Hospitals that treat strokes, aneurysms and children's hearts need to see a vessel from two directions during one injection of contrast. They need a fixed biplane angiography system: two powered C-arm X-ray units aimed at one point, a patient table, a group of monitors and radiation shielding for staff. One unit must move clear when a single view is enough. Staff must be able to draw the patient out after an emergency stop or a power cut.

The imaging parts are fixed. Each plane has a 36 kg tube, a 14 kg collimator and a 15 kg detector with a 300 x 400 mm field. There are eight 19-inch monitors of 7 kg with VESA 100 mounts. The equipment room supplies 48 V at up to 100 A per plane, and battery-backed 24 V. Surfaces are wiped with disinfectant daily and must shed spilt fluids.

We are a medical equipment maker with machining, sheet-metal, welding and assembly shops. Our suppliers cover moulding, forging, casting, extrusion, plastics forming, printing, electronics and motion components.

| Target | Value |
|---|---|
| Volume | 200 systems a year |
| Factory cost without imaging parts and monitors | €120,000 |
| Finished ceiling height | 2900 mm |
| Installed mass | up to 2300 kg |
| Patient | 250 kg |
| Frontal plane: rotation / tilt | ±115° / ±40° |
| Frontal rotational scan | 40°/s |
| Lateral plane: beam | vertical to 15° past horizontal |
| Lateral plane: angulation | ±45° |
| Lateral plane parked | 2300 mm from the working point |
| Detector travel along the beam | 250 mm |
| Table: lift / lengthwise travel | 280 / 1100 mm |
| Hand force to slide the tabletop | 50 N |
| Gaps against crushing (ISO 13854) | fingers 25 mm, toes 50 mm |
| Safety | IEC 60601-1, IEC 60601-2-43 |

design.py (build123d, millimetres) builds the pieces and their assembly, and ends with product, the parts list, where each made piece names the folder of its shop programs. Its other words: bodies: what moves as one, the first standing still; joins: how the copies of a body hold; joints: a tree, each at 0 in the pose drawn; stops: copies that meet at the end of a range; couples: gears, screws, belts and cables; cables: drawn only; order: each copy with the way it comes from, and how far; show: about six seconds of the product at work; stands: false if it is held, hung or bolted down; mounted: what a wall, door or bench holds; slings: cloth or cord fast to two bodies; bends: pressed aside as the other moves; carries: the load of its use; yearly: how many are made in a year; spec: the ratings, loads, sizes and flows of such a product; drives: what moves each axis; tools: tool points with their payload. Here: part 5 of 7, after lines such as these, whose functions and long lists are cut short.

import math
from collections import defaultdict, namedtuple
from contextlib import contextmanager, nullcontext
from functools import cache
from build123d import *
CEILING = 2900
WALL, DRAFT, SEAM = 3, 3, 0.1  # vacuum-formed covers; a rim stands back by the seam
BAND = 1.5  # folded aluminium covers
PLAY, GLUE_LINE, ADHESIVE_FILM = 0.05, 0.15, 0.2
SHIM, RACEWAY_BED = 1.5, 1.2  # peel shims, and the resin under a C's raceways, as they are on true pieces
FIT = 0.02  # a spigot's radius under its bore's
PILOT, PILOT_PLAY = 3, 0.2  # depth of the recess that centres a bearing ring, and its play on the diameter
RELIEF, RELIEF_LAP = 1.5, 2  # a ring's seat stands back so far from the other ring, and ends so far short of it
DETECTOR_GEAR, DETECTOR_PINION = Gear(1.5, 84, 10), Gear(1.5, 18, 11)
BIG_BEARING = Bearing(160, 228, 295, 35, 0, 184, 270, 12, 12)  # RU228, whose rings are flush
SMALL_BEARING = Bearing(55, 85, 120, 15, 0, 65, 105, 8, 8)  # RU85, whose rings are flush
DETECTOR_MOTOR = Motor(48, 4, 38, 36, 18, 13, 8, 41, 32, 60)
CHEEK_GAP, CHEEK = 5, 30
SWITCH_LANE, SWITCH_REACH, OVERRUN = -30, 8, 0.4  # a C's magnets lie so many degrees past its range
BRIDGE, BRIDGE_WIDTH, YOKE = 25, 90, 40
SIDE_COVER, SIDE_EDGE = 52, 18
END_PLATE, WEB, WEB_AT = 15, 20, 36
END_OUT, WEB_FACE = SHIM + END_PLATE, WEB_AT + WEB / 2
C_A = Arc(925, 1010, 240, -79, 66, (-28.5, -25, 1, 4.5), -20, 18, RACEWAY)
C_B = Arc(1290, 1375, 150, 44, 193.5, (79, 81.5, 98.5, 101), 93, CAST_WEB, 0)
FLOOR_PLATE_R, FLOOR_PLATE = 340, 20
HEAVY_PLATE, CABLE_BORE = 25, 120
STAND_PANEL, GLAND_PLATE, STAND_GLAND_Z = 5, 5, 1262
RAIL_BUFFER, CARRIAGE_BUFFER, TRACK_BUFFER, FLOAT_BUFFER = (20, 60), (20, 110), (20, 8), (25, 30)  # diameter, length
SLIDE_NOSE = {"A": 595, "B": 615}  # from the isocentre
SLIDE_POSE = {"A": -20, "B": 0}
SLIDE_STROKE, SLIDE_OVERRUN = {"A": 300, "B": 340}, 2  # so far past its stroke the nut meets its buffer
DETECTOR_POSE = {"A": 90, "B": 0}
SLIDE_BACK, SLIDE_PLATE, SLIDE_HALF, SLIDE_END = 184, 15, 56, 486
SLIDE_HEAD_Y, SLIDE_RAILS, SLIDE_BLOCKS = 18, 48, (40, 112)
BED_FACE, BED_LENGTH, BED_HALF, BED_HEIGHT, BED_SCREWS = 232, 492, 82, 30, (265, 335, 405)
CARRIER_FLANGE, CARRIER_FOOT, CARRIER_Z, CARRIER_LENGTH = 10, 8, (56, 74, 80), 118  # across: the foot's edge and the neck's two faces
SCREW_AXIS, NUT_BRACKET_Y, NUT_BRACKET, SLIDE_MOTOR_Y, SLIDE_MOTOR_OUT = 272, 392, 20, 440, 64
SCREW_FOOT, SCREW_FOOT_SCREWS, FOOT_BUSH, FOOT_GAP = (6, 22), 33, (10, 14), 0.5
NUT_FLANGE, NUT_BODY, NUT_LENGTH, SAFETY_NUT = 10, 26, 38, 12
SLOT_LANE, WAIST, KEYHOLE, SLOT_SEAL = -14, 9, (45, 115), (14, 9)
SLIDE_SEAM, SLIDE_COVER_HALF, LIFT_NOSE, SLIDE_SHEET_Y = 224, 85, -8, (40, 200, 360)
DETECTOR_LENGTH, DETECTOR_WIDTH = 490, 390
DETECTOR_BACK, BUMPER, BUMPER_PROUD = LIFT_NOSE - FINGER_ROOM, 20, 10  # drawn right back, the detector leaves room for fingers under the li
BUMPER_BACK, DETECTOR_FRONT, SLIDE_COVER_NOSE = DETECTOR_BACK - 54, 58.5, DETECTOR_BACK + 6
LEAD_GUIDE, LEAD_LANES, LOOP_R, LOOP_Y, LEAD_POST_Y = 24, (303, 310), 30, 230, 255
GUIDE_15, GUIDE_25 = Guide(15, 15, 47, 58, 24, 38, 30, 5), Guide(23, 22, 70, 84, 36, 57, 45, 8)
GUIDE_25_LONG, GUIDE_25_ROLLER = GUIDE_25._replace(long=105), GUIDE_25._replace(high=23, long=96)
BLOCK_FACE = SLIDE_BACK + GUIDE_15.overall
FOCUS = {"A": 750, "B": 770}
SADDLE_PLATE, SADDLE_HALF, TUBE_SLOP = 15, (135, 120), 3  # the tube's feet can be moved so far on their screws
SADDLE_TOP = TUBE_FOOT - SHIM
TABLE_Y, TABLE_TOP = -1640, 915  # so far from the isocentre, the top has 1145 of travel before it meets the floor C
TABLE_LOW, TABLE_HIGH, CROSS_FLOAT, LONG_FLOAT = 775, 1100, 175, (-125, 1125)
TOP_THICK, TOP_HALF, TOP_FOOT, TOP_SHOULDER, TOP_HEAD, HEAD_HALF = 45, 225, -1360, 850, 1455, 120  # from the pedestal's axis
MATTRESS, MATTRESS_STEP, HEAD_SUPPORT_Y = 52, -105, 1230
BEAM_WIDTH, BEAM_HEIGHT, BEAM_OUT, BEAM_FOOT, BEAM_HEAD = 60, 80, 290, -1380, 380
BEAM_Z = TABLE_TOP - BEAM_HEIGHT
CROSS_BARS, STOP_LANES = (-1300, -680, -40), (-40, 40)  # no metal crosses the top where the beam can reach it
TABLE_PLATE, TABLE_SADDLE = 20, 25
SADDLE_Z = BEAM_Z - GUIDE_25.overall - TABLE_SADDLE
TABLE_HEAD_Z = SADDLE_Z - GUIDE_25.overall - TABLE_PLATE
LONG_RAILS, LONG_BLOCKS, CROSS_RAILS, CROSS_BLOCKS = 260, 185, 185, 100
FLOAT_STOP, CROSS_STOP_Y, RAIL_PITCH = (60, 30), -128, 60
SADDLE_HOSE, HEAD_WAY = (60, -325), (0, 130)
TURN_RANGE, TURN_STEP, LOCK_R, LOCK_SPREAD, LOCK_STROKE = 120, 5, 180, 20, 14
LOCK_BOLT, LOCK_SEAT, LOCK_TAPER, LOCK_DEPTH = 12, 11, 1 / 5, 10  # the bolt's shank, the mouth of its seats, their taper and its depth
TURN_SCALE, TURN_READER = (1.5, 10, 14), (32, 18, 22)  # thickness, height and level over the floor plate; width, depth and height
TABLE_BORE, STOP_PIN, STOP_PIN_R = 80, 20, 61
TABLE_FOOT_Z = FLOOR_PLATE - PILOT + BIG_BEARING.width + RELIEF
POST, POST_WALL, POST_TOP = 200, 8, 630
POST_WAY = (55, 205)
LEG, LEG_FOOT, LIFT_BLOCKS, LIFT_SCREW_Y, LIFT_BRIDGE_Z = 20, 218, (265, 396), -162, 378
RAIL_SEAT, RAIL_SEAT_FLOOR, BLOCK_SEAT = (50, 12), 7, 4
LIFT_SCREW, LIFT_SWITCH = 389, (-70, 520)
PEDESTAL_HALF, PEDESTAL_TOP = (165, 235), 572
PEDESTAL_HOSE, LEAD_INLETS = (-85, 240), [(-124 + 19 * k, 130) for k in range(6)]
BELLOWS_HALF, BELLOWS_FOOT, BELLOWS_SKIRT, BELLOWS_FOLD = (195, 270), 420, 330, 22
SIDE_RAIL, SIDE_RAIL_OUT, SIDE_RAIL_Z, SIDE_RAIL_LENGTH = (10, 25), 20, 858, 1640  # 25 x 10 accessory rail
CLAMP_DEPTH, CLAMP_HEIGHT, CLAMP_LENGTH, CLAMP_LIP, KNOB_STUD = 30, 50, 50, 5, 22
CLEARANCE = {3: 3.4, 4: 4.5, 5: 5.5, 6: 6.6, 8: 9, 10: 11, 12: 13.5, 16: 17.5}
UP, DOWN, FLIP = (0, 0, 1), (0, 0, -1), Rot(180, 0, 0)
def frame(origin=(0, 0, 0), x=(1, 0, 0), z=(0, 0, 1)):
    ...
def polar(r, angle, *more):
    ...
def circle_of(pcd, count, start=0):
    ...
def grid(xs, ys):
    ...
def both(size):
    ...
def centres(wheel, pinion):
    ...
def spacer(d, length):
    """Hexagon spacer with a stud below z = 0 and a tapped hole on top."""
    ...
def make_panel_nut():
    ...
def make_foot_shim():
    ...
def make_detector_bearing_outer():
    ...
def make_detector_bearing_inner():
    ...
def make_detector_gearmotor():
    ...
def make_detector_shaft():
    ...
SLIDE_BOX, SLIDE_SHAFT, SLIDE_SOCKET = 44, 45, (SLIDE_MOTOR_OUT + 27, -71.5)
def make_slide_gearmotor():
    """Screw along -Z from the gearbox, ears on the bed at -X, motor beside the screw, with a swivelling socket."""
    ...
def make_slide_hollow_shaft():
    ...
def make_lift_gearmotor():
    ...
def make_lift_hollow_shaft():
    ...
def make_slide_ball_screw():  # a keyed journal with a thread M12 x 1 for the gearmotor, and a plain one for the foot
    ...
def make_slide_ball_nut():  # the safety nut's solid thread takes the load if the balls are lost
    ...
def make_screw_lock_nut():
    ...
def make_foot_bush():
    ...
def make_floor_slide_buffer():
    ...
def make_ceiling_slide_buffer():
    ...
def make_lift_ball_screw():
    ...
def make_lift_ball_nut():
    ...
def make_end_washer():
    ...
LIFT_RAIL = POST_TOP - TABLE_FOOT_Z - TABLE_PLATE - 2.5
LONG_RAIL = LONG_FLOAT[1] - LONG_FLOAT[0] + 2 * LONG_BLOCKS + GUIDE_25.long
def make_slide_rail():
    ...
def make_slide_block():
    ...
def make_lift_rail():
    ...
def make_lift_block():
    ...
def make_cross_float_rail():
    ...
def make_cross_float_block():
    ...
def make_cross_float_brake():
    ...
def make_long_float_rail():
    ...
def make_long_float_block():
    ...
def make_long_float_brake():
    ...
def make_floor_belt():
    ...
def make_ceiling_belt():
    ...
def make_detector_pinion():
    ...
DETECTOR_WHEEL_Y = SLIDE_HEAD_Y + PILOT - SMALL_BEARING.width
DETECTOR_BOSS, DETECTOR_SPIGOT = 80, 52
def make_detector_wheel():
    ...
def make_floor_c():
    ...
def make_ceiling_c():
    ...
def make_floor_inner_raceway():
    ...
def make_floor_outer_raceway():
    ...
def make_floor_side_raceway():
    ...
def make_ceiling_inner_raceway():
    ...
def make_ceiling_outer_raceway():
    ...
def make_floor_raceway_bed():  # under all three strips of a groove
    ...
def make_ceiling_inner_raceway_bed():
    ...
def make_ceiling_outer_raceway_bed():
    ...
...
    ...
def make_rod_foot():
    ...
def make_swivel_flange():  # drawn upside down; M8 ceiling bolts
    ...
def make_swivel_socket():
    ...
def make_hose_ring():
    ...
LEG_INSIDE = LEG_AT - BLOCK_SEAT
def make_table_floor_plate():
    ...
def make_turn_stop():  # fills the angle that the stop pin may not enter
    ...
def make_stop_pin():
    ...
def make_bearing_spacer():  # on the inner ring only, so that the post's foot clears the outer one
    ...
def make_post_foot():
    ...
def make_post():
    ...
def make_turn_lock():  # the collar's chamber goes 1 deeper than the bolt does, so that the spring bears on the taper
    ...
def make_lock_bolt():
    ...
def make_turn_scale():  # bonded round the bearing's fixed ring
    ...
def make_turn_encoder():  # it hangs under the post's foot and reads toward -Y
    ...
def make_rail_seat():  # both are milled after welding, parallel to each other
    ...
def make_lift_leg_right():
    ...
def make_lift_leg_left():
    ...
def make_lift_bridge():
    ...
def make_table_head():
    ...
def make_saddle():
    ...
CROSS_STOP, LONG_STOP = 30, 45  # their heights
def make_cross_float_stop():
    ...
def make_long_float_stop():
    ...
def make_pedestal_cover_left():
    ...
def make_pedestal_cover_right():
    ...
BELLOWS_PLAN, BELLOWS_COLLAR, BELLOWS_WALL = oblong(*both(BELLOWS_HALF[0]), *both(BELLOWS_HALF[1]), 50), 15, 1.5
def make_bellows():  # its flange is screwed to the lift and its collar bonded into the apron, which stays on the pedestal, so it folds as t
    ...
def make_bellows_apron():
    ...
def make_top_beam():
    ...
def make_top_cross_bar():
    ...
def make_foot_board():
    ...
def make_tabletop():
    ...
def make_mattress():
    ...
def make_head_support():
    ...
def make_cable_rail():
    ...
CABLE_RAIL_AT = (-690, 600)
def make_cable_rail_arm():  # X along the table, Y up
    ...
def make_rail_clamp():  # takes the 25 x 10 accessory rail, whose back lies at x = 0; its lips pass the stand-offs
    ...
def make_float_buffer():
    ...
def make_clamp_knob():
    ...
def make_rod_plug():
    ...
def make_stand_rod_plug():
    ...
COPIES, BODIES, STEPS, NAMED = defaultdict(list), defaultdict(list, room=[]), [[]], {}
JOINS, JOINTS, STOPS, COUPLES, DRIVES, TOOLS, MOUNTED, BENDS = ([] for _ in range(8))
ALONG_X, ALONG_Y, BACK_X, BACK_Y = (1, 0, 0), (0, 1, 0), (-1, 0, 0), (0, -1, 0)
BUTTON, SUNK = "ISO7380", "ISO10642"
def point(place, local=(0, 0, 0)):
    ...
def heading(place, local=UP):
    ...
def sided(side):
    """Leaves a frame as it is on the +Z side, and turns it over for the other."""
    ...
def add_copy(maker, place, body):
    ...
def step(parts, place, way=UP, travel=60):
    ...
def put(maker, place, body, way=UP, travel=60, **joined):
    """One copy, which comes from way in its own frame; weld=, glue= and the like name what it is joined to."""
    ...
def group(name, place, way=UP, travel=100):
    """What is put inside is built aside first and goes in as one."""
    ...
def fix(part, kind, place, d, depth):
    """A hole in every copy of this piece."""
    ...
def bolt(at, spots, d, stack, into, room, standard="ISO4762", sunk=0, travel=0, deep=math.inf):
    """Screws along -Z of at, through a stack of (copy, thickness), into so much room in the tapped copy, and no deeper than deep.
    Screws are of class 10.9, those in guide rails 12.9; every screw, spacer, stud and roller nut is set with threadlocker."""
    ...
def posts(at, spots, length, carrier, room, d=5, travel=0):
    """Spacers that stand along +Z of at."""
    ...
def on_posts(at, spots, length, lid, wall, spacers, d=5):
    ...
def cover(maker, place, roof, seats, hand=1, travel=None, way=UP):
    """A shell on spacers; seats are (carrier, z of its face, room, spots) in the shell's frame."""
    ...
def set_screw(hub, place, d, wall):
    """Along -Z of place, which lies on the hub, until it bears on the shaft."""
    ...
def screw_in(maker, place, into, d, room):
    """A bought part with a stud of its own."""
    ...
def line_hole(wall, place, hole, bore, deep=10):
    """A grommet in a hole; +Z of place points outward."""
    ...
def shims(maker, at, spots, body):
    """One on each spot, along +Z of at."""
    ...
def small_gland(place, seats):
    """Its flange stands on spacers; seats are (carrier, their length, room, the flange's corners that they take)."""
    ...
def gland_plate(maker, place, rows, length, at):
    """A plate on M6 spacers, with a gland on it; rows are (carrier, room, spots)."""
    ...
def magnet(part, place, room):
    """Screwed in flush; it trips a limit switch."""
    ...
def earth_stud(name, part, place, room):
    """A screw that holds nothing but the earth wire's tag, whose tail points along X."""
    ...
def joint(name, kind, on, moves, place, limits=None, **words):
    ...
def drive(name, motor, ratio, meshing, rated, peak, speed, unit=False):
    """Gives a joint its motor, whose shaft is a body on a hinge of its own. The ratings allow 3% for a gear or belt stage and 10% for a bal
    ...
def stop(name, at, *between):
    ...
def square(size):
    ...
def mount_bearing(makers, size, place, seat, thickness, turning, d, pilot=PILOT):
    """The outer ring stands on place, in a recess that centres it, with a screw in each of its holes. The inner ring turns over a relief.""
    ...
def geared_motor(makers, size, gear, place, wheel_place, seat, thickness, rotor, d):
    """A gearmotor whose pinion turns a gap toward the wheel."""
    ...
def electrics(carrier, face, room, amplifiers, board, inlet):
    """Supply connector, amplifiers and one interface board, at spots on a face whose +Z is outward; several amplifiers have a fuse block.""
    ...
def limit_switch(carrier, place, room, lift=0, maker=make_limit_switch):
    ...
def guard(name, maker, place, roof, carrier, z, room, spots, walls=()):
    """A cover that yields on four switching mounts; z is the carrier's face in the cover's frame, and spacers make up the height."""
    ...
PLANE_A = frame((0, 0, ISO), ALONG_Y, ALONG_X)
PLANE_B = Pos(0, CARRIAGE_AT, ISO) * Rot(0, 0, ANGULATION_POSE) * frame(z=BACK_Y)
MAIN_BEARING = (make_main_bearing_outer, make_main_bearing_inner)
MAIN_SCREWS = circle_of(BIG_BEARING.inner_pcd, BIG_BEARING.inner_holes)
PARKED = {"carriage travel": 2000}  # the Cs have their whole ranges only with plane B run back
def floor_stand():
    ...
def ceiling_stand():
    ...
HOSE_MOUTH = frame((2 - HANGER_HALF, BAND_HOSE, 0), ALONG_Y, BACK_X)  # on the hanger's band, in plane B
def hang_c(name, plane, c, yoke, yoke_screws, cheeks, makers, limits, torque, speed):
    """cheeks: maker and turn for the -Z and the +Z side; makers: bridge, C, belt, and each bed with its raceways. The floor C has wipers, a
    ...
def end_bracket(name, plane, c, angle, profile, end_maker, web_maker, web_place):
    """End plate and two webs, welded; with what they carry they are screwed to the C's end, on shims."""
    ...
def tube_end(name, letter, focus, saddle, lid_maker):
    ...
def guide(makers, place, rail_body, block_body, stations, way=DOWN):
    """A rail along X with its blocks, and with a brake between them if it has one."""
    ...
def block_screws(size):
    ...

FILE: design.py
def detector_slide(name, letter, nose, webs, buffer_maker):
    fixed, body, turning = webs[0].body, f"{name} slide", f"{name} detector"
    slide, toward_c = nose * Pos(0, SLIDE_POSE[letter]), frame(x=ALONG_Y, z=ALONG_X)
    seat = nose * frame((SCREW_AXIS, SLIDE_MOTOR_Y, 0), ALONG_X, ALONG_Y)
    shims(make_foot_shim, nose * Pos(WEB_EDGE, 0) * toward_c * FLIP, grid(BED_SCREWS, both(WEB_AT)), fixed)
    with group(f"{name} slide bed", nose, BACK_X, 150):
        bed = put(make_slide_bed, nose * Pos(BED_FACE, 0) * toward_c, fixed)
        lifter = step([add_copy(make_slide_gearmotor, seat, fixed), add_copy(make_slide_hollow_shaft, seat, f"{name} screw")], nose, ALONG_X)
        bolt(bed.place * Pos(0, 0, BED_HEIGHT + 8), MOTOR_EARS, 6, [(lifter[0], 8)], bed, BED_HEIGHT)
        seals = [put(make_slot_seal, nose * frame((BED_FACE, y, SLOT_LANE), (0, 0, s), (0, -s, 0)), fixed, ALONG_Y, 15, glue=bed) for s, y in ((-1, KEYHOLE[1]), (1, SLIDE_MOTOR_Y))]
    for web, s in zip(webs, (-1, 1)):
        bolt(bed.place * FLIP, grid(BED_SCREWS, [-s * WEB_AT]), 8, [(bed, BED_HEIGHT), (None, SHIM)], web, 60)
    posts(nose * Pos(sum(LEAD_LANES) / 2, LEAD_POST_Y, -WEB_FACE) * FLIP, [(0, 0)], 2 * LOOP_R - SLOT_LANE - WEB_FACE - 6, webs[0], WEB)  # holds the fixed end of the leads' chain

    with group(body, nose):
        back = put(make_slide_plate, slide * Pos(SLIDE_FRONT, 0) * toward_c, body)
        head = put(make_slide_head, slide * frame((0, SLIDE_HEAD_Y, 0), ALONG_X, ALONG_Y), body, BACK_X, weld=back)
        for z in (-40, 30):
            put(make_slide_gusset, slide * Pos(0, 0, z), body, ALONG_Y, 20, weld=(back, head))
        bracket = put(make_nut_bracket, slide * frame((0, NUT_BRACKET_Y, 0), ALONG_X, ALONG_Y), body, ALONG_X)
        bolt(back.place * FLIP, grid([NUT_BRACKET_Y + NUT_BRACKET / 2], both(9)), 8, [(back, SLIDE_PLATE)], bracket, 35)
        comb = put(make_lead_guide, bracket.place * Pos(0, 0, NUT_BRACKET), body, UP, 20)
        bolt(comb.place * Pos(0, 0, 6), grid((200, 212), [0]), 4, [(comb, 6)], bracket, NUT_BRACKET)
        BENDS.extend([seal.name, part.name] for seal in seals for part in (bracket, comb))
        carriers, middle = [], (10 + SLIDE_END) / 2
        for s in (-1, 1):
            rail, *pair = guide((make_slide_rail, make_slide_block), back.place * Pos(middle, s * SLIDE_RAILS, SLIDE_PLATE), body, fixed, [y - SLIDE_POSE[letter] - middle for y in SLIDE_BLOCKS], UP)
            bolt(rail.place * Pos(0, 0, -SLIDE_PLATE) * FLIP, grid(range(-180, 181, RAIL_PITCH), [0]), 5, [(back, SLIDE_PLATE)], rail, GUIDE_15.high + 5)
            carriers.append(put(make_block_carrier, nose * frame((0, sum(SLIDE_BLOCKS) / 2, 0), ALONG_X, (0, -s, 0)), fixed, ALONG_X))
            for carriage in pair:
                flange = carriage.place * Pos(0, 0, GUIDE_15.overall + CARRIER_FLANGE)
                for x in both(GUIDE_15.along / 2):  # the outer screws go in through the carrier's foot
                    fix(carriers[-1], "plain", flange * Pos(x, s * GUIDE_15.across / 2, BED_FACE - BLOCK_FACE - CARRIER_FLANGE), 12, CARRIER_FOOT)
                bolt(flange, block_screws(GUIDE_15), GUIDE_15.screw, [(carriers[-1], CARRIER_FLANGE)], carriage, GUIDE_15.overall / 2, SUNK, travel=20)
        sheet_posts = back.place * Pos(0, 0, SLIDE_PLATE), grid(SLIDE_SHEET_Y, [10]), SLIDE_SEAM - 2 - BAND - SLIDE_BACK
        spacers = posts(*sheet_posts, back, SLIDE_PLATE)
        on_posts(*sheet_posts, put(make_slide_back_sheet, slide * Pos(SLIDE_SEAM - 2 - BAND, 0) * toward_c, body, BACK_X, NUT_BRACKET_Y), BAND, spacers)
        axle = head.place * Pos(0, 0, PILOT) * FLIP
        _, inner = mount_bearing((make_detector_bearing_outer, make_detector_bearing_inner), SMALL_BEARING, axle, head, SLIDE_PLATE, turning, 5)
        turner, pinion = geared_motor((make_detector_gearmotor, make_detector_shaft, make_detector_pinion), DETECTOR_MOTOR, DETECTOR_PINION,
                                      axle * Pos(centres(DETECTOR_GEAR, DETECTOR_PINION), 0, PILOT - SLIDE_PLATE), axle, head, SLIDE_PLATE, f"{name} detector pinion", 3)
    to_keyhole = KEYHOLE[0] + 10 - NUT_BRACKET_Y - SLIDE_POSE[letter]
    STEPS[-1][-1] = {"put": [f"@{body}"], "path": [heading(nose, move) for move in ((0, to_keyhole, 0), (-110, 0, 0))]}
    for carrier, s in zip(carriers, (-1, 1)):
        bolt(bed.place * Pos(0, 0, BED_HEIGHT), [(y, s * z) for y, z in CARRIER_SCREWS], 6, [(bed, BED_HEIGHT)], carrier, CARRIER_FOOT)

    flange = slide * frame((SCREW_AXIS, NUT_BRACKET_Y - NUT_FLANGE, 0), ALONG_X, ALONG_Y)
    spindle, nut = step([add_copy(make_slide_ball_screw, seat * FLIP, lifter[1].body), add_copy(make_slide_ball_nut, flange, body)], seat, DOWN, 510)
    bolt(flange * FLIP, grid(both(18.5), [0]), 5, [(nut, NUT_FLANGE)], bracket, NUT_BRACKET)
    put(make_screw_lock_nut, seat * Pos(0, 0, SLIDE_SHAFT), spindle.body, UP, 15)
    toe, long = seat * Pos(0, 0, SCREW_FOOT[0] - SLIDE_MOTOR_Y), SCREW_FOOT[1] - SCREW_FOOT[0]
    with group(f"{name} screw foot", toe, DOWN, 80):
        foot = put(make_screw_foot, toe * Pos(BED_BACK - SCREW_AXIS, 0), fixed)
        fix(foot, "seat", toe * FLIP, FOOT_BUSH[1], long)
        put(make_foot_bush, toe, fixed, DOWN, 20, press=foot)
        rubber = put(buffer_maker, toe * Pos(0, 0, long), fixed, UP, 10, glue=foot)
    bolt(bed.place * Pos(0, 0, BED_HEIGHT + 24), grid([sum(SCREW_FOOT) / 2], both(SCREW_FOOT_SCREWS)), 6, [(foot, 24)], bed, BED_HEIGHT)
    lowest = -SLIDE_STROKE[letter] - SLIDE_OVERRUN - SLIDE_POSE[letter]
    joint(f"{name} detector lift", "slide", fixed, body, nose * frame(z=ALONG_Y), (lowest, -SLIDE_POSE[letter]))
    stop(f"{name} detector lift", lowest, nut, rubber)
    drive(f"{name} detector lift", lifter, 360 / 10, (spindle, nut), 1500, 3000, 90, unit=True)

    wheel = put(make_detector_wheel, axle * Pos(0, 0, SMALL_BEARING.width), turning)
    reach = DETECTOR_WHEEL_Y - BUMPER_BACK
    place = wheel.place * Pos(0, 0, reach) * Rot(0, 0, DETECTOR_POSE[letter])
    with group(turning, place):
        carrier = put(make_detector_carrier, place, turning)
        bumper = put(make_detector_bumper, place, turning, UP, 30, glue=carrier)
        shell_back = cover(make_detector_back_shell, place * FLIP, DETECTOR_BACK - BUMPER_BACK, [(carrier, 0, BUMPER, grid(both(200), both(100)))])
    fix(carrier, "seat", place * FLIP, DETECTOR_SPIGOT, BUMPER)
    face = place * Pos(0, 0, BUMPER)
    bolt(face, circle_of(SMALL_BEARING.inner_pcd, SMALL_BEARING.inner_holes), 5, [(carrier, BUMPER), (wheel, reach)], inner, SMALL_BEARING.width)
    panel = put(make_flat_detector, face, turning)
    bolt(face * Pos(0, 0, PANEL_EAR), PANEL_SCREWS, 6, [(panel, PANEL_EAR)], carrier, BUMPER)
    runners = put(make_grid_frame, face * Pos(0, 0, PANEL_THICK), turning)
    bolt(runners.place * Pos(0, 0, GRID_FRAME), grid(both(150), both(PANEL[1] - 4)), 3, [(runners, GRID_FRAME)], panel, PANEL_THICK, BUTTON)
    guard(f"{name} detector guard", make_detector_front_shell, face, DETECTOR_FRONT, carrier, 0, BUMPER, DETECTOR_MOUNTS)
    with group(f"{name} grid", face, ALONG_X, GRID[0] + GRID_END + 10):
        scatter_grid = put(make_scatter_grid, runners.place, f"{name} grid")
        put(make_grid_latch, face * Pos(GRID_END, 0) * toward_c, scatter_grid.body, UP, 10, glue=scatter_grid)
    joint(f"{name} grid", "slide", turning, scatter_grid.body, runners.place * toward_c, (0, GRID[0] + GRID_END + 10), comes_out=True, holds_by=[runners.name, scatter_grid.name])
    stop(f"{name} grid", 0, scatter_grid, runners)
    for turn, half in zip(range(0, 360, 90), (DETECTOR_LENGTH / 2, DETECTOR_WIDTH / 2) * 2):
        wall = Rot(0, 0, turn) * Pos(half + ADHESIVE_FILM, 0) * Rot(0, -DRAFT, 0) * toward_c
        pad = put(make_key_pad, shell_back.place * wall * Pos(0, 21), turning, UP, 10, glue=shell_back)
        fix(shell_back, "plain", pad.place * Pos(-10, 0), 5, WALL + 1)
        NAMED.setdefault(f"{name} keys", []).append((pad, shell_back.place * Rot(0, 0, turn)))
    joint(f"{name} detector turn", "hinge", body, turning, axle, (-90, 90))
    drive(f"{name} detector turn", turner, -DETECTOR_GEAR.teeth / DETECTOR_PINION.teeth, (pinion, wheel), 18, 36, 20)
    TOOLS.append({"on": panel.name, "at": point(face, (0, 0, PANEL_THICK)), "payload_kg": 1})
    NAMED.update({f"{name} lift": lifter, f"{name} turn": turner, f"{name} nose": nose, f"{name} panel": panel, f"{name} bumper": bumper})
    return back


def slide_covers(letter, nose, back, webs, lift_covers):
    slide, flank = nose * Pos(0, SLIDE_POSE[letter]), frame(x=ALONG_Y, z=DOWN)
    for hand, swoop, lift, web in zip((1, -1), (make_slide_cover_right, make_slide_cover_left), lift_covers, webs):
        cover(swoop, slide * flank * sided(hand), SLIDE_COVER_HALF, [(back, SLIDE_HALF, 50, grid((143, 323), [SLIDE_FRONT + SLIDE_PLATE / 2]))], hand)
        place = nose * flank * sided(hand)
        root = place * Pos(0, 0, WEB_FACE), [(LIFT_ROOT_SCREW[0], hand * LIFT_ROOT_SCREW[1])], C_B.width / 2 - WALL - WEB_FACE
        spacers = posts(*root, web, WEB - 2) if letter == "B" else None
        lid = cover(lift, place, LIFT_HALF[letter], [(web, WEB_FACE, WEB - 2, LIFT_COVER_SCREWS)], hand)
        if spacers:
            on_posts(*root, lid, WALL, spacers)
        if letter == "A":
            seat = lid.place * frame((0, hand * (SLIDE_SEAM + 2 + WALL / 2) + WALL / 2, 0), ALONG_X, BACK_Y)
            put(make_lift_cover_step, seat, lid.body, (0, 0, hand), 10, glue=lid)


def foot_sensors(name, saddle, lift):
    """Two sensors look through the tube's tray for a foot."""
    NAMED[f"{name} foot sensors"] = [limit_switch(saddle, saddle.place * FLIP * Pos(25, y), SADDLE_PLATE, lift, make_proximity_sensor) for y in both(85)]

def floor_plane():
    cheeks = ((make_floor_cheek_right, FLIP), (make_floor_cheek_left, Location()))
    makers = (make_floor_drive_bridge, make_floor_c, make_floor_belt, {make_floor_raceway_bed: (make_floor_inner_raceway, make_floor_outer_raceway, make_floor_side_raceway)})
    profile, sides = hang_c("floor", PLANE_A, C_A, floor_stand(), YOKE_A_SCREWS, cheeks, makers, (-53, 45), 1010, 18)
    way = sides[1].place * Pos(*HOUSING_HOSE, C_A.web)
    fix(sides[1], "plain", way, CABLE_WAY, C_A.web)
    line_hole(sides[1], way, CABLE_WAY, CABLE_WAY - 4, C_A.web)
    askew = math.degrees(math.atan2(*SMALL_GLAND_SCREWS))  # one diagonal lies along the yoke, and a third corner stands on its pad
    drop = GLAND_DROP[C_A]
    NAMED["housing gland"] = small_gland(sides[1].place * Pos(*HOUSING_HOSE, drop) * Rot(0, 0, askew),
                                         [(sides[1], drop - C_A.web, C_A.web, ((1, 1), (-1, -1))), (sides[1], drop - CHEEK, CHEEK, [(1, -1)])])
    for maker, side, cheek_copy in zip((make_housing_cover_right, make_housing_cover_left), (-1, 1), sides):
        cover(maker, cheek_copy.place * Pos(0, 0, -2), SIDE_COVER, [(cheek_copy, 2 + C_A.web, C_A.web, [(950, -490), (1005, -75), (990, 130)])], side)

    focus = PLANE_A * frame((0, -FOCUS["A"], 0), ALONG_X, ALONG_Y)
    with end_bracket("floor tube bracket", PLANE_A, C_A, C_A.start, profile, make_floor_end_plate, make_floor_tube_web, PLANE_A) as webs:
        saddle = put(make_tube_saddle, focus * Pos(0, 0, SADDLE_TOP - SADDLE_PLATE), profile.body, weld=webs)
    tube_end("floor", "A", focus, saddle, make_floor_tube_cover)
    foot_sensors("floor", saddle, 78)
    cover(make_floor_tube_tray, focus * Pos(0, 0, TUBE_SEAM["A"]) * FLIP, TUBE_COVER_BACK["A"],
          [(saddle, TUBE_SEAM["A"] - SADDLE_TOP + SADDLE_PLATE, SADDLE_PLATE, grid((-20, 70), both(85)))])
    nose = PLANE_A * Pos(0, SLIDE_NOSE["A"])
    with end_bracket("floor detector bracket", PLANE_A, C_A, C_A.end, profile, make_floor_end_plate, make_floor_detector_web, nose) as webs:
        back = detector_slide("floor", "A", nose, webs, make_floor_slide_buffer)
    under = LIFT_GLAND_Z["A"] - GLAND_PLATE
    NAMED["floor lift gland"] = gland_plate(make_lift_gland_plate, nose * Pos(0, 0, under), [(webs[1], WEB, LIFT_GLAND_POSTS)], under - WEB_FACE, nose * lift_gland("A"))
    slide_covers("A", nose, back, webs, (make_floor_lift_cover_right, make_floor_lift_cover_left))


def ceiling_plane():
    cheeks = ((make_ceiling_cheek, Rot(0, 180, 0)), (make_ceiling_cheek, Location()))
    beds = {make_ceiling_inner_raceway_bed: [make_ceiling_inner_raceway], make_ceiling_outer_raceway_bed: [make_ceiling_outer_raceway]}
    makers = (make_ceiling_drive_bridge, make_ceiling_c, make_ceiling_belt, beds)
    profile, sides = hang_c("ceiling", PLANE_B, C_B, ceiling_stand(), YOKE_B_SCREWS, cheeks, makers, (-90, 30), 1375, 10)
    NAMED["hanger gland"] = small_gland(sides[1].place * Pos(*HANGER_HOSE, GLAND_DROP[C_B]) * Rot(0, 0, 90), [(sides[1], GLAND_DROP[C_B] - C_B.web, C_B.web, grid([-1], both(1)))])
    for maker, cheek_copy in zip((make_hanger_rear_cover, make_hanger_front_cover), sides):
        cover(maker, cheek_copy.place * Pos(0, 0, -2), SIDE_COVER, [(cheek_copy, 2 + C_B.web, C_B.web, [(-290, 1415), (0, 1368), (290, 1415)])])
    mouth, band, anchor = PLANE_B * HOSE_MOUTH, NAMED["hose band"], NAMED["hose bridge"]
    fix(band, "plain", mouth, GLAND_SPIGOT + 2, BAND)
    fix(anchor, "seat", mouth * Pos(0, 0, -BAND), GLAND_SPIGOT, BRIDGE)
    NAMED["band gland"] = gland = put(make_hose_gland, mouth, band.body, UP, 30)
    bolt(mouth * Pos(0, 0, GLAND[1]), square(GLAND[2]), 5, [(gland, GLAND[1]), (band, BAND)], anchor, BRIDGE, BUTTON)

    focus = PLANE_B * frame((FOCUS["B"], 0, 0), ALONG_Y, BACK_X)
    with end_bracket("ceiling tube bracket", PLANE_B, C_B, C_B.start, profile, make_ceiling_end_plate, make_ceiling_tube_web, PLANE_B) as webs:
        saddle = put(make_tube_saddle, focus * Pos(0, 0, SADDLE_TOP - SADDLE_PLATE), profile.body, weld=webs)
    lid = tube_end("ceiling", "B", focus, saddle, make_ceiling_tube_cover)
    bolt(lid.place * Pos(0, 0, TUBE_ARM_NECK), [(TUBE_NECK_SCREW, WEB_AT)], 5, [(lid, WALL)], webs[0], 60, BUTTON)
    foot_sensors("ceiling", saddle, TUBE_ARM_BACK - saddle_under("B") - 13.5)
    rim = focus * Pos(0, 0, TUBE_SEAM["B"]) * FLIP
    outside = rim * Pos(0, 0, TUBE_COVER_BACK["B"])
    with group("ceiling tube tray", rim, UP, 80):  # a third sensor runs the length of the arm
        tray = put(make_ceiling_tube_tray, rim, profile.body)
        NAMED["arm sensor"] = put(make_arm_sensor, outside * Pos(TUBE_ARM_END - 10 - ARM_SENSOR[0] / 2, 0, -WALL - ADHESIVE_FILM) * FLIP, tray.body, UP, 10, glue=tray)
    for web, s in zip(webs, (-1, 1)):
        bolt(outside, grid((40, 780), [s * WEB_AT]), 5, [(tray, WALL)], web, 60, BUTTON)
    rows = [(PLANE_B * sided(s) * Pos(0, 0, WEB_FACE), [(980, s * 900)], C_B.width / 2 - WALL - WEB_FACE) for s in (-1, 1)]
    spacers = [posts(*row, web, WEB - 2) for row, web in zip(rows, webs)]
    cap = put(make_elbow_cap, PLANE_B, profile.body, ALONG_X, 130)
    for row, standing in zip(rows, spacers):
        on_posts(*row, cap, WALL, standing)
    nose = PLANE_B * frame((-SLIDE_NOSE["B"], 0, 0), BACK_Y, DOWN)
    with end_bracket("ceiling detector bracket", PLANE_B, C_B, C_B.end, profile, make_ceiling_end_plate, make_ceiling_detector_web, nose) as webs:
        back = detector_slide("ceiling", "B", nose, webs, make_ceiling_slide_buffer)
    mouth, length = nose * lift_gland("B"), LIFT_GLAND_Z["B"] - WEB_FACE
    spacers = posts(mouth * Pos(0, 0, -length), square(GLAND[2]), length, webs[0], WEB - 2)
    NAMED["ceiling lift gland"] = gland = put(make_hose_gland, mouth, profile.body, UP, 30)
    on_posts(mouth * Pos(0, 0, -length), square(GLAND[2]), length, gland, GLAND[1], spacers)
    slide_covers("B", nose, back, webs, (make_ceiling_lift_cover_front, make_ceiling_lift_cover_rear))


def hose_supports():
    """The rod swings after the carriage, so that the hose reaches both ends of the travel."""
    pivot = Pos(*HOSE_ROD_PATH[0][:2], CEILING) * Rot(0, 0, 40) * FLIP
    foot, socket = step([add_copy(make_swivel_flange, pivot, "room"), add_copy(make_swivel_socket, pivot, "hose rod")], pivot)
    MOUNTED.append(foot.name)
    start, end = (Vector(*corner[:3]) for corner in HOSE_ROD_PATH[1:])
    way = (end - start).normalized()
    with group("hose rod", pivot):
        bar = put(make_hose_rod, Location(), socket.body, clamp=socket)
        NAMED["rings"] = [put(make_hose_ring, frame(start + (end - start) * share - Vector(0, 0, HOSE_ROD + HOSE_RING) / 2, DOWN, way), bar.body, ALONG_X, weld=bar) for share in (0.12, 0.94)]
        for ring in NAMED["rings"]:
            line_hole(ring, ring.place * Pos(0, 0, 22), HOSE_RING - 10, 80, 22)
        put(make_rod_plug, frame(end, DOWN, way), bar.body, UP, 20, press=bar)
    joint("hose swing", "hinge", "room", bar.body, pivot, slack=True)
    top, (x, y, z) = Pos(*STAND_ROD_PATH[0][:2], CEILING) * FLIP, STAND_ROD_PATH[-1]
    with group("stand hose rod", top):
        foot = put(make_rod_foot, top, "room")
        bar = put(make_stand_hose_rod, Location(), "room", DOWN, weld=foot)
        NAMED["stand rings"] = [put(make_hose_ring, frame((x, at, z - (STAND_ROD + HOSE_RING) / 2), DOWN, BACK_Y), "room", ALONG_X, weld=bar) for at in STAND_ROD_RINGS]
        for ring in NAMED["stand rings"]:
            line_hole(ring, ring.place * Pos(0, 0, 22), HOSE_RING - 10, 70, 22)
        put(make_stand_rod_plug, frame((x, y, z), DOWN, BACK_Y), "room", UP, 20, press=bar)
    MOUNTED.append(foot.name)
    for at, bore in zip(OUTLETS, (80, 70)):
        flange = put(make_outlet_plate, Pos(*at, CEILING) * FLIP, "room")
        MOUNTED.append(flange.name)
        lid = cover(make_ceiling_outlet, flange.place * Pos(0, 0, OUTLET_PLATE), OUTLET_DROP - OUTLET_PLATE, [(flange, 0, OUTLET_PLATE, circle_of(124, 3))], travel=150)
        line_hole(lid, flange.place * Pos(0, 0, OUTLET_DROP), HOSE_RING - 10, bore)


# ---------------------------------------------------------------- The table
TABLE = Pos(0, TABLE_Y)


def rail_screws(rail, size, length, blocks, shifts, into, room, under=()):
    """Sunk in the rail; the blocks are pushed along it, by shifts, for the screws that they hide."""
    count = int((length - 30) / RAIL_PITCH)
    spots, stations = grid([RAIL_PITCH * (k - count / 2) for k in range(count + 1)], [0]), [(rail.place.inverse() * part.place).position.X for part in blocks]
    hidden = [spot for spot in spots if any(abs(spot[0] - x) < size.long / 2 + 6 for x in stations)]
    for row in ([spot for spot in spots if spot not in hidden], hidden):
        bolt(rail.place * Pos(0, 0, size.high), row, 6, [(rail, size.high), *under], into, room, sunk=9)
    STEPS[-1][-1]["aside"] = {part.name: heading(rail.place, (shift, 0, 0)) for part, shift in zip(blocks, shifts)}


def block_spots(carriage):
    return grid([0], both(GUIDE_25.across / 2)) if "brake" in carriage.piece else block_screws(GUIDE_25)


def float_stop(maker, height, place, into, room, cushioned=False):
    """A lug along +Z of place; its buffer points along +X."""
    with group(f"{maker.name} {len(COPIES[maker.name]) + 1}", place, UP, 25):
        lug = put(maker, place, into.body)
        seat = place * frame((FLOAT_STOP[0] / 2, 0, height / 2), ALONG_Y, ALONG_X)
        face = screw_in(make_float_buffer, seat, lug, 8, FLOAT_STOP[0]) if cushioned else lug
    bolt(place * Pos(0, 0, height), grid((-20, 2), [0]), 8, [(lug, height)], into, room, SUNK)
    return face


UNLOCKED = {"turn lock": LOCK_STROKE, "second turn lock": LOCK_STROKE}


def pedestal():
    base = put(make_table_floor_plate, TABLE, "room")
    MOUNTED.append(base.name)
    floor = TABLE * Pos(0, 0, FLOOR_PLATE)
    for angle in range(-TURN_RANGE - LOCK_SPREAD, TURN_RANGE + LOCK_SPREAD + 1, TURN_STEP):
        fix(base, "taper", floor * Pos(*polar(LOCK_R, 90 + angle)), LOCK_SEAT, FLOOR_PLATE)
    recess = floor * Pos(0, 0, -PILOT)
    sector = put(make_turn_stop, recess * Pos(0, 0, -RELIEF) * Rot(0, 0, -90), "room")
    bolt(sector.place * Pos(0, 0, HEAVY_PLATE), [polar(STOP_PIN_R, a) for a in both(28)], 10, [(sector, HEAVY_PLATE)], base, FLOOR_PLATE - PILOT - RELIEF)
    outer, inner = mount_bearing(MAIN_BEARING, BIG_BEARING, recess, base, FLOOR_PLATE, "pedestal", 10)
    put(make_turn_scale, floor * Pos(0, 0, TURN_SCALE[2]), "room", UP, 30, glue=outer)
    ring = put(make_bearing_spacer, recess * Pos(0, 0, BIG_BEARING.width), "pedestal", UP, 20)
    middle = POST_TOP - LIFT_RAIL / 2
    with group("post", TABLE):
        foot = put(make_post_foot, TABLE * Pos(0, 0, TABLE_FOOT_Z), "pedestal")
        top = foot.place * Pos(0, 0, TABLE_PLATE)
        post = put(make_post, top, "pedestal", weld=foot)
        seats = {side: put(make_rail_seat, TABLE * frame((side * POST / 2, 0, middle), UP, (side, 0, 0)), "pedestal", weld=post) for side in (-1, 1)}
        fix(foot, "seat", foot.place * Pos(0, STOP_PIN_R) * FLIP, STOP_PIN - 2 * FIT, TABLE_PLATE)
        finger = put(make_stop_pin, top * Pos(0, STOP_PIN_R) * FLIP, "pedestal", UP, 30, press=foot)
        locks = []
        for name, place in zip(UNLOCKED, (floor * Rot(0, 0, angle) * Pos(0, LOCK_R) for angle in both(LOCK_SPREAD))):
            lock, catch = step([add_copy(make_turn_lock, place, "pedestal"), add_copy(make_lock_bolt, place, f"{name} bolt")], floor, DOWN)
            bolt(place * Pos(0, 0, TABLE_FOOT_Z + TABLE_PLATE - FLOOR_PLATE), grid(both(18), [0]), 8, [(foot, TABLE_PLATE)], lock, 32)
            joint(name, "slide", "pedestal", catch.body, place, (0, LOCK_STROKE), holds_by=[lock.name, catch.name])
            stop(name, 0, catch, base)
            stop(name, LOCK_STROKE, catch, lock)
            locks.append(lock)
        reader = put(make_turn_encoder, foot.place * Pos(0, BIG_BEARING.outside / 2 + TURN_SCALE[0] + 1), "pedestal", DOWN, 30)
        bolt(reader.place * Pos(0, TURN_READER[1] / 2, TABLE_PLATE), grid(both(10), [0]), 4, [(foot, TABLE_PLATE)], reader, TURN_READER[2])
    bolt(top, [spot for k, spot in enumerate(MAIN_SCREWS) if k % 3], 10, [(foot, TABLE_PLATE), (ring, RELIEF)], inner, BIG_BEARING.width + 10)  # the other four holes lie under the post's walls
    joint("table turn", "hinge", "room", "pedestal", TABLE, both(TURN_RANGE), holds_by=[catch.name, base.name],
          after={**UNLOCKED, "stand swivel": 35, "monitor travel": 900, "shield travel": -250})
    for limit in both(TURN_RANGE):
        stop("table turn", limit, finger, sector)

    blocks = {}
    for side, seat in seats.items():
        rail, *blocks[side] = guide((make_lift_rail, make_lift_block), seat.place * Pos(0, 0, RAIL_SEAT_FLOOR), "pedestal", "lift", [z - middle for z in LIFT_BLOCKS], UP)
        rail_screws(rail, GUIDE_25_ROLLER, LIFT_RAIL, blocks[side], both(100), post, POST_WALL + 1, [(seat, RAIL_SEAT_FLOOR)])
    seat = top * Pos(0, LIFT_SCREW_Y)
    under_bridge = TABLE * Pos(0, LIFT_SCREW_Y, LIFT_BRIDGE_Z)
    with group("lift drive", seat, BACK_Y, 130):
        motor = step([add_copy(make_lift_gearmotor, seat, "pedestal"), add_copy(make_lift_hollow_shaft, seat * Pos(0, 0, 36), "lift screw")], seat)
        spindle, nut = step([add_copy(make_lift_ball_screw, seat * Pos(0, 0, 104), "lift screw"), add_copy(make_lift_ball_nut, under_bridge * FLIP, "lift")], seat, UP, 80)
        set_screw(motor[1], seat * frame((-20, 0, 95), ALONG_Y, BACK_X), 6, 10)  # the key turns the screw, and its shoulder bears the load
        washer = put(make_end_washer, spindle.place * Pos(0, 0, LIFT_SCREW), spindle.body)  # stops the nut 3.5 past the highest position
        bolt(washer.place * Pos(0, 0, 2.5), [(0, 0)], 10, [(washer, 2.5)], spindle, 60, BUTTON)
    bolt(seat * Pos(0, 0, 12), grid(both(49), both(47)), 8, [(motor[0], 12)], foot, TABLE_PLATE)
    for x, s in grid(both(POST_WAY[0]), (-1, 1)):
        way = TABLE * frame((x, s * POST / 2, POST_WAY[1]), UP, (0, s, 0))
        fix(post, "plain", way, 25, POST_WALL)
        line_hole(post, way, 25, 21)
    front = TABLE * frame((0, POST / 2, 0), UP, ALONG_Y)
    NAMED["table electrics"] = electrics(post, front, POST_WALL, [(330, -50)], (480, 0), (130, -60))
    earth_stud("table", post, front * Pos(160, 0), POST_WALL + 1)
    NAMED["table switch"] = limit_switch(post, TABLE * frame((POST / 2, *LIFT_SWITCH), UP, ALONG_X), POST_WALL, LEG_INSIDE - POST / 2 - SWITCH_REACH - 10)

    limits = (TABLE_LOW - TABLE_TOP, TABLE_HIGH - TABLE_TOP)
    bridge = put(make_lift_bridge, under_bridge, "lift", UP, 220)
    bolt(under_bridge * Pos(0, 0, HEAVY_PLATE), grid(both(26.5), [0]), 6, [(bridge, HEAVY_PLATE)], nut, 10)
    legs, edge = {}, LEG_INSIDE + LEG / 2  # the legs are screwed to the blocks first, so bridge and head take up the post's width in their holes
    for side, maker in ((-1, make_lift_leg_right), (1, make_lift_leg_left)):
        place = TABLE * frame((side * (LEG_INSIDE + LEG), 0, 0), (0, -side, 0), (-side, 0, 0))
        with group(f"lift leg {side}", place, DOWN, 60):
            legs[side] = put(maker, place, "lift")
            for overrun in (limits[0] - 3, limits[1] + 3) if side > 0 else ():
                magnet(legs[side], TABLE * frame((LEG_INSIDE, LIFT_SWITCH[0], LIFT_SWITCH[1] - overrun), UP, BACK_X), LEG)
        for carriage in blocks[side]:
            bolt(carriage.place * Pos(0, 0, GUIDE_25.overall + LEG - BLOCK_SEAT), block_screws(GUIDE_25), GUIDE_25.screw, [(legs[side], LEG - BLOCK_SEAT)], carriage, GUIDE_25.overall / 2, SUNK)
        bolt(under_bridge * FLIP, grid([side * edge], both(20)), 10, [(bridge, HEAVY_PLATE)], legs[side], 60, deep=15)
    head = put(make_table_head, TABLE * Pos(0, 0, TABLE_HEAD_Z), "lift")
    deck = head.place * Pos(0, 0, TABLE_PLATE)
    for side, leg in legs.items():
        bolt(deck, grid([side * edge], (*both(75), *both(135))), 10, [(head, TABLE_PLATE)], leg, 50, sunk=11)
    fix(head, "plain", deck * Pos(*HEAD_WAY), 25, TABLE_PLATE)
    line_hole(head, deck * Pos(*HEAD_WAY), 25, 21)
    earth_stud("lift", head, deck * Pos(-75, HEAD_WAY[1] - 4), TABLE_PLATE)
    joint("table lift", "slide", "pedestal", "lift", TABLE, limits)
    drive("table lift", motor, 360 / 5, (spindle, nut), 7800, 15000, 40, unit=True)

    aprons, apron_z, apron_gap = [], (BELLOWS_FOOT + BELLOWS_SKIRT) / 2, BELLOWS_HALF[0] - BELLOWS_COLLAR - PEDESTAL_HALF[0]
    for maker, side in ((make_pedestal_cover_right, -1), (make_pedestal_cover_left, 1)):
        place = TABLE * frame(x=UP, z=(side, 0, 0))
        outside, spots = place * Pos(0, 0, PEDESTAL_HALF[0]), grid([apron_z + z for z in both(15)], [-76 * side])
        posts(place * Pos(0, 0, POST / 2), spots, PEDESTAL_HALF[0] - WALL - POST / 2, post, POST_WALL)
        lid = cover(maker, place, PEDESTAL_HALF[0], [(post, POST / 2, POST_WALL, [(150, -76)])], side)
        for spot in spots:
            fix(lid, "plain", outside * Pos(*spot), CLEARANCE[5], WALL)
        aprons.append((outside, spots, step([add_copy(spacer(5, apron_gap), outside * Pos(*spot), "pedestal") for spot in spots], outside, UP, 15)))
        if side < 0:
            for (x, z), d, bore in ((PEDESTAL_HOSE, HOSE_HOLE, 70), *((inlet, 12, 9) for inlet in LEAD_INLETS)):
                mouth = TABLE * frame((x, -PEDESTAL_HALF[1], z), ALONG_X, BACK_Y)
                fix(lid, "plain", mouth, d, 12)
                line_hole(lid, mouth * Pos(0, 0, round((x + d / 2 + 4) * math.tan(math.radians(DRAFT)), 1)), d, bore)
    bellows = put(make_bellows, TABLE, "lift", UP, 400)
    bolt(head.place * Pos(0, 0, TABLE_PLATE + 3), grid(both(100), both(238)), 5, [(bellows, 3)], head, TABLE_PLATE, BUTTON)
    for turn, (outside, spots, spacers) in zip((180, 0), aprons):
        apron = put(make_bellows_apron, TABLE * Pos(0, 0, apron_z) * Rot(0, turn, 0), "pedestal", ALONG_X, 200, glue=bellows)
        on_posts(outside, spots, apron_gap, apron, BAND, spacers)
    NAMED.update({"table lift": motor, "turn locks": locks, "turn encoder": reader, "bellows": bellows})
    return head


def floating_top(head):
    guides = [guide((make_cross_float_rail, make_cross_float_block, make_cross_float_brake), TABLE * frame((0, y, SADDLE_Z), ALONG_X, DOWN), "saddle", "lift", both(CROSS_BLOCKS))
              for y in both(CROSS_RAILS)]
    for carriage in (part for _, *blocks in guides for part in blocks):
        bolt(carriage.place * FLIP, block_spots(carriage), 6, [(carriage, GUIDE_25.overall)], head, TABLE_PLATE, sunk=26)
    lug = float_stop(make_cross_float_stop, CROSS_STOP, head.place * Pos(0, CROSS_STOP_Y, TABLE_PLATE), head, TABLE_PLATE)
    saddle, reach = put(make_saddle, TABLE * Pos(0, 0, SADDLE_Z), "saddle"), FLOAT_STOP[0] + FLOAT_BUFFER[1]
    deck = saddle.place * Pos(0, 0, TABLE_SADDLE)
    for rail, *_ in guides:
        bolt(rail.place * Pos(0, 0, -TABLE_SADDLE) * FLIP, grid(range(-300, 301, RAIL_PITCH), [0]), 6, [(saddle, TABLE_SADDLE)], rail, GUIDE_25.high + 3, SUNK)
    for end in (-1, 1):
        place = saddle.place * frame((-end * (CROSS_FLOAT + reach), CROSS_STOP_Y, 0), (end, 0, 0), DOWN)
        stop("cross float", end * CROSS_FLOAT, float_stop(make_cross_float_stop, CROSS_STOP, place, saddle, TABLE_SADDLE, True), lug)
    line_hole(saddle, saddle.place * Pos(*SADDLE_HOSE) * FLIP, HOSE_HOLE, 70)
    earth_stud("saddle", saddle, deck * Pos(155, -275) * Rot(0, 0, 180), TABLE_SADDLE)
    rail, *blocks = guides[1]
    joint("cross float", "slide", "lift", "saddle", TABLE * frame(x=ALONG_Y, z=ALONG_X), both(CROSS_FLOAT), holds_by=[blocks[2].name, rail.name])

    arms = [put(make_cable_rail_arm, TABLE * frame((x - 7.5, 0, 0), ALONG_Y, ALONG_X), "saddle", BACK_Y) for x in both(200)]
    for arm, x in zip(arms, both(200)):
        bolt(deck, grid([x], (-262, -286)), 6, [(saddle, TABLE_SADDLE)], arm, 28)
    bar = put(make_cable_rail, TABLE * frame((0, CABLE_RAIL_AT[0] - SIDE_RAIL[0] / 2, CABLE_RAIL_AT[1]), ALONG_Y, ALONG_X), "saddle", BACK_X)
    for arm, z in zip(arms, both(200)):
        bolt(bar.place * frame((-SIDE_RAIL[0] / 2, 0, z), ALONG_Y, BACK_X), [(0, 0)], 6, [(bar, SIDE_RAIL[0])], arm, 25, SUNK)

    middle, ends = -sum(LONG_FLOAT) / 2, list(zip(LONG_FLOAT, (CROSS_BARS[-1], CROSS_BARS[0]), (-1, 1), STOP_LANES))
    lugs = [float_stop(make_long_float_stop, LONG_STOP, deck * frame((x, y + limit + way * reach, 0), ALONG_Y), saddle, TABLE_SADDLE) for limit, y, way, x in ends]
    with group("top frame", TABLE):
        beams = [put(make_top_beam, TABLE * frame((s * LONG_RAILS, (BEAM_FOOT + BEAM_HEAD) / 2, BEAM_Z), (s, 0, 0), (0, -s, 0)), "top", ALONG_Y) for s in (-1, 1)]
        bars = {y: put(make_top_cross_bar, TABLE * frame((0, y, TABLE_TOP - TOP_THICK - 10), ALONG_Y, ALONG_X), "top", ALONG_Y, weld=beams) for y in CROSS_BARS}
        board = put(make_foot_board, TABLE * frame((0, BEAM_FOOT, 0), ALONG_X, BACK_Y), "top", weld=beams)
        top = put(make_tabletop, TABLE * Pos(0, 0, TABLE_TOP - TOP_THICK) * Rot(0, 0, 90), "top")
        for cross_bar in bars.values():
            bolt(cross_bar.place * frame((0, -10, 0), ALONG_X, BACK_Y), grid(both(30), both(170)), 8, [(cross_bar, 20)], top, TOP_THICK)
        for (limit, y, way, x), lug in zip(ends, lugs):
            stop("long float", limit, float_stop(make_long_float_stop, LONG_STOP, bars[y].place * frame((0, -10, x), (way, 0, 0), BACK_Y), bars[y], 20, True), lug)
        long_guides = [guide((make_long_float_rail, make_long_float_block, make_long_float_brake), TABLE * frame((x, middle, BEAM_Z), ALONG_Y, DOWN), "top", "saddle",
                             [y - middle for y in both(LONG_BLOCKS)], UP) for x in both(LONG_RAILS)]
        for (rail, *blocks), beam in zip(long_guides, beams):
            rail_screws(rail, GUIDE_25, LONG_RAIL, blocks, [-96] * 3, beam, 12)
    for carriage in (part for _, *blocks in long_guides for part in blocks):
        bolt(carriage.place * Pos(0, 0, GUIDE_25.overall + TABLE_SADDLE), block_spots(carriage), GUIDE_25.screw, [(saddle, TABLE_SADDLE)], carriage, GUIDE_25.overall / 2, SUNK)
    # Toward the head the top meets the floor C before its own stop, unless the table is turned or the stand is swung aside;
    # the controller reads the guides' encoders and closes the brakes short of it.
    joint("long float", "slide", "saddle", "top", TABLE * frame(z=ALONG_Y), LONG_FLOAT, holds_by=[blocks[2].name, rail.name], after={**UNLOCKED, "table turn": 25, **PARKED})
    mattress = put(make_mattress, top.place * Pos(0, 0, TOP_THICK), "top", rests=top)
    put(make_head_support, TABLE * Pos(0, HEAD_SUPPORT_Y, TABLE_TOP + MATTRESS), "top", rests=mattress)
    TOOLS.append({"on": top.name, "at": point(top.place, (400, 0, TOP_THICK)), "payload_kg": 250})
    NAMED.update({"tabletop": top, "cross brakes": [parts[-1] for parts in guides], "long brakes": [parts[-1] for parts in long_guides]})
    return beams, board


@contextmanager
def clamped(name, place, end):
    """A clamp slides onto the rail with what it carries, from the end that lies so far along its Z. Its knob bears on the rail's edge."""
    with group(name, place, (0, 0, math.copysign(1, end)), abs(end) + 2 * CLAMP_LENGTH):
        clamp = put(make_rail_clamp, place, "top")
        yield clamp
    knob(clamp, place * frame((SIDE_RAIL[0] / 2, -30, 0), ALONG_X, BACK_Y), 30 - SIDE_RAIL[1] / 2)


def knob(into, place, wall):
    fix(into, "tap through", place, 6, wall)
    put(make_clamp_knob, place * Pos(0, 0, KNOB_STUD - wall), into.body, UP, 25)


def in_panel(maker, place, panel):
    """A control whose bush goes through the wall, with its nut behind."""
    fix(panel, "plain", place, 12.5, WALL)
    control = put(maker, place, panel.body, UP, 15)
    put(make_panel_nut, place * Pos(0, 0, -WALL) * FLIP, panel.body, UP, 10)
    return control


def on_clamp(maker, clamp, room, stations=both(17)):
    part = put(maker, clamp.place * Pos(CLAMP_DEPTH, 0), clamp.body, ALONG_X)
    bolt(clamp.place * frame((SIDE_RAIL[0], 0, 0), UP, BACK_X), grid(stations, [0]), 5, [(clamp, CLAMP_DEPTH - SIDE_RAIL[0])], part, room, SUNK)
    return part
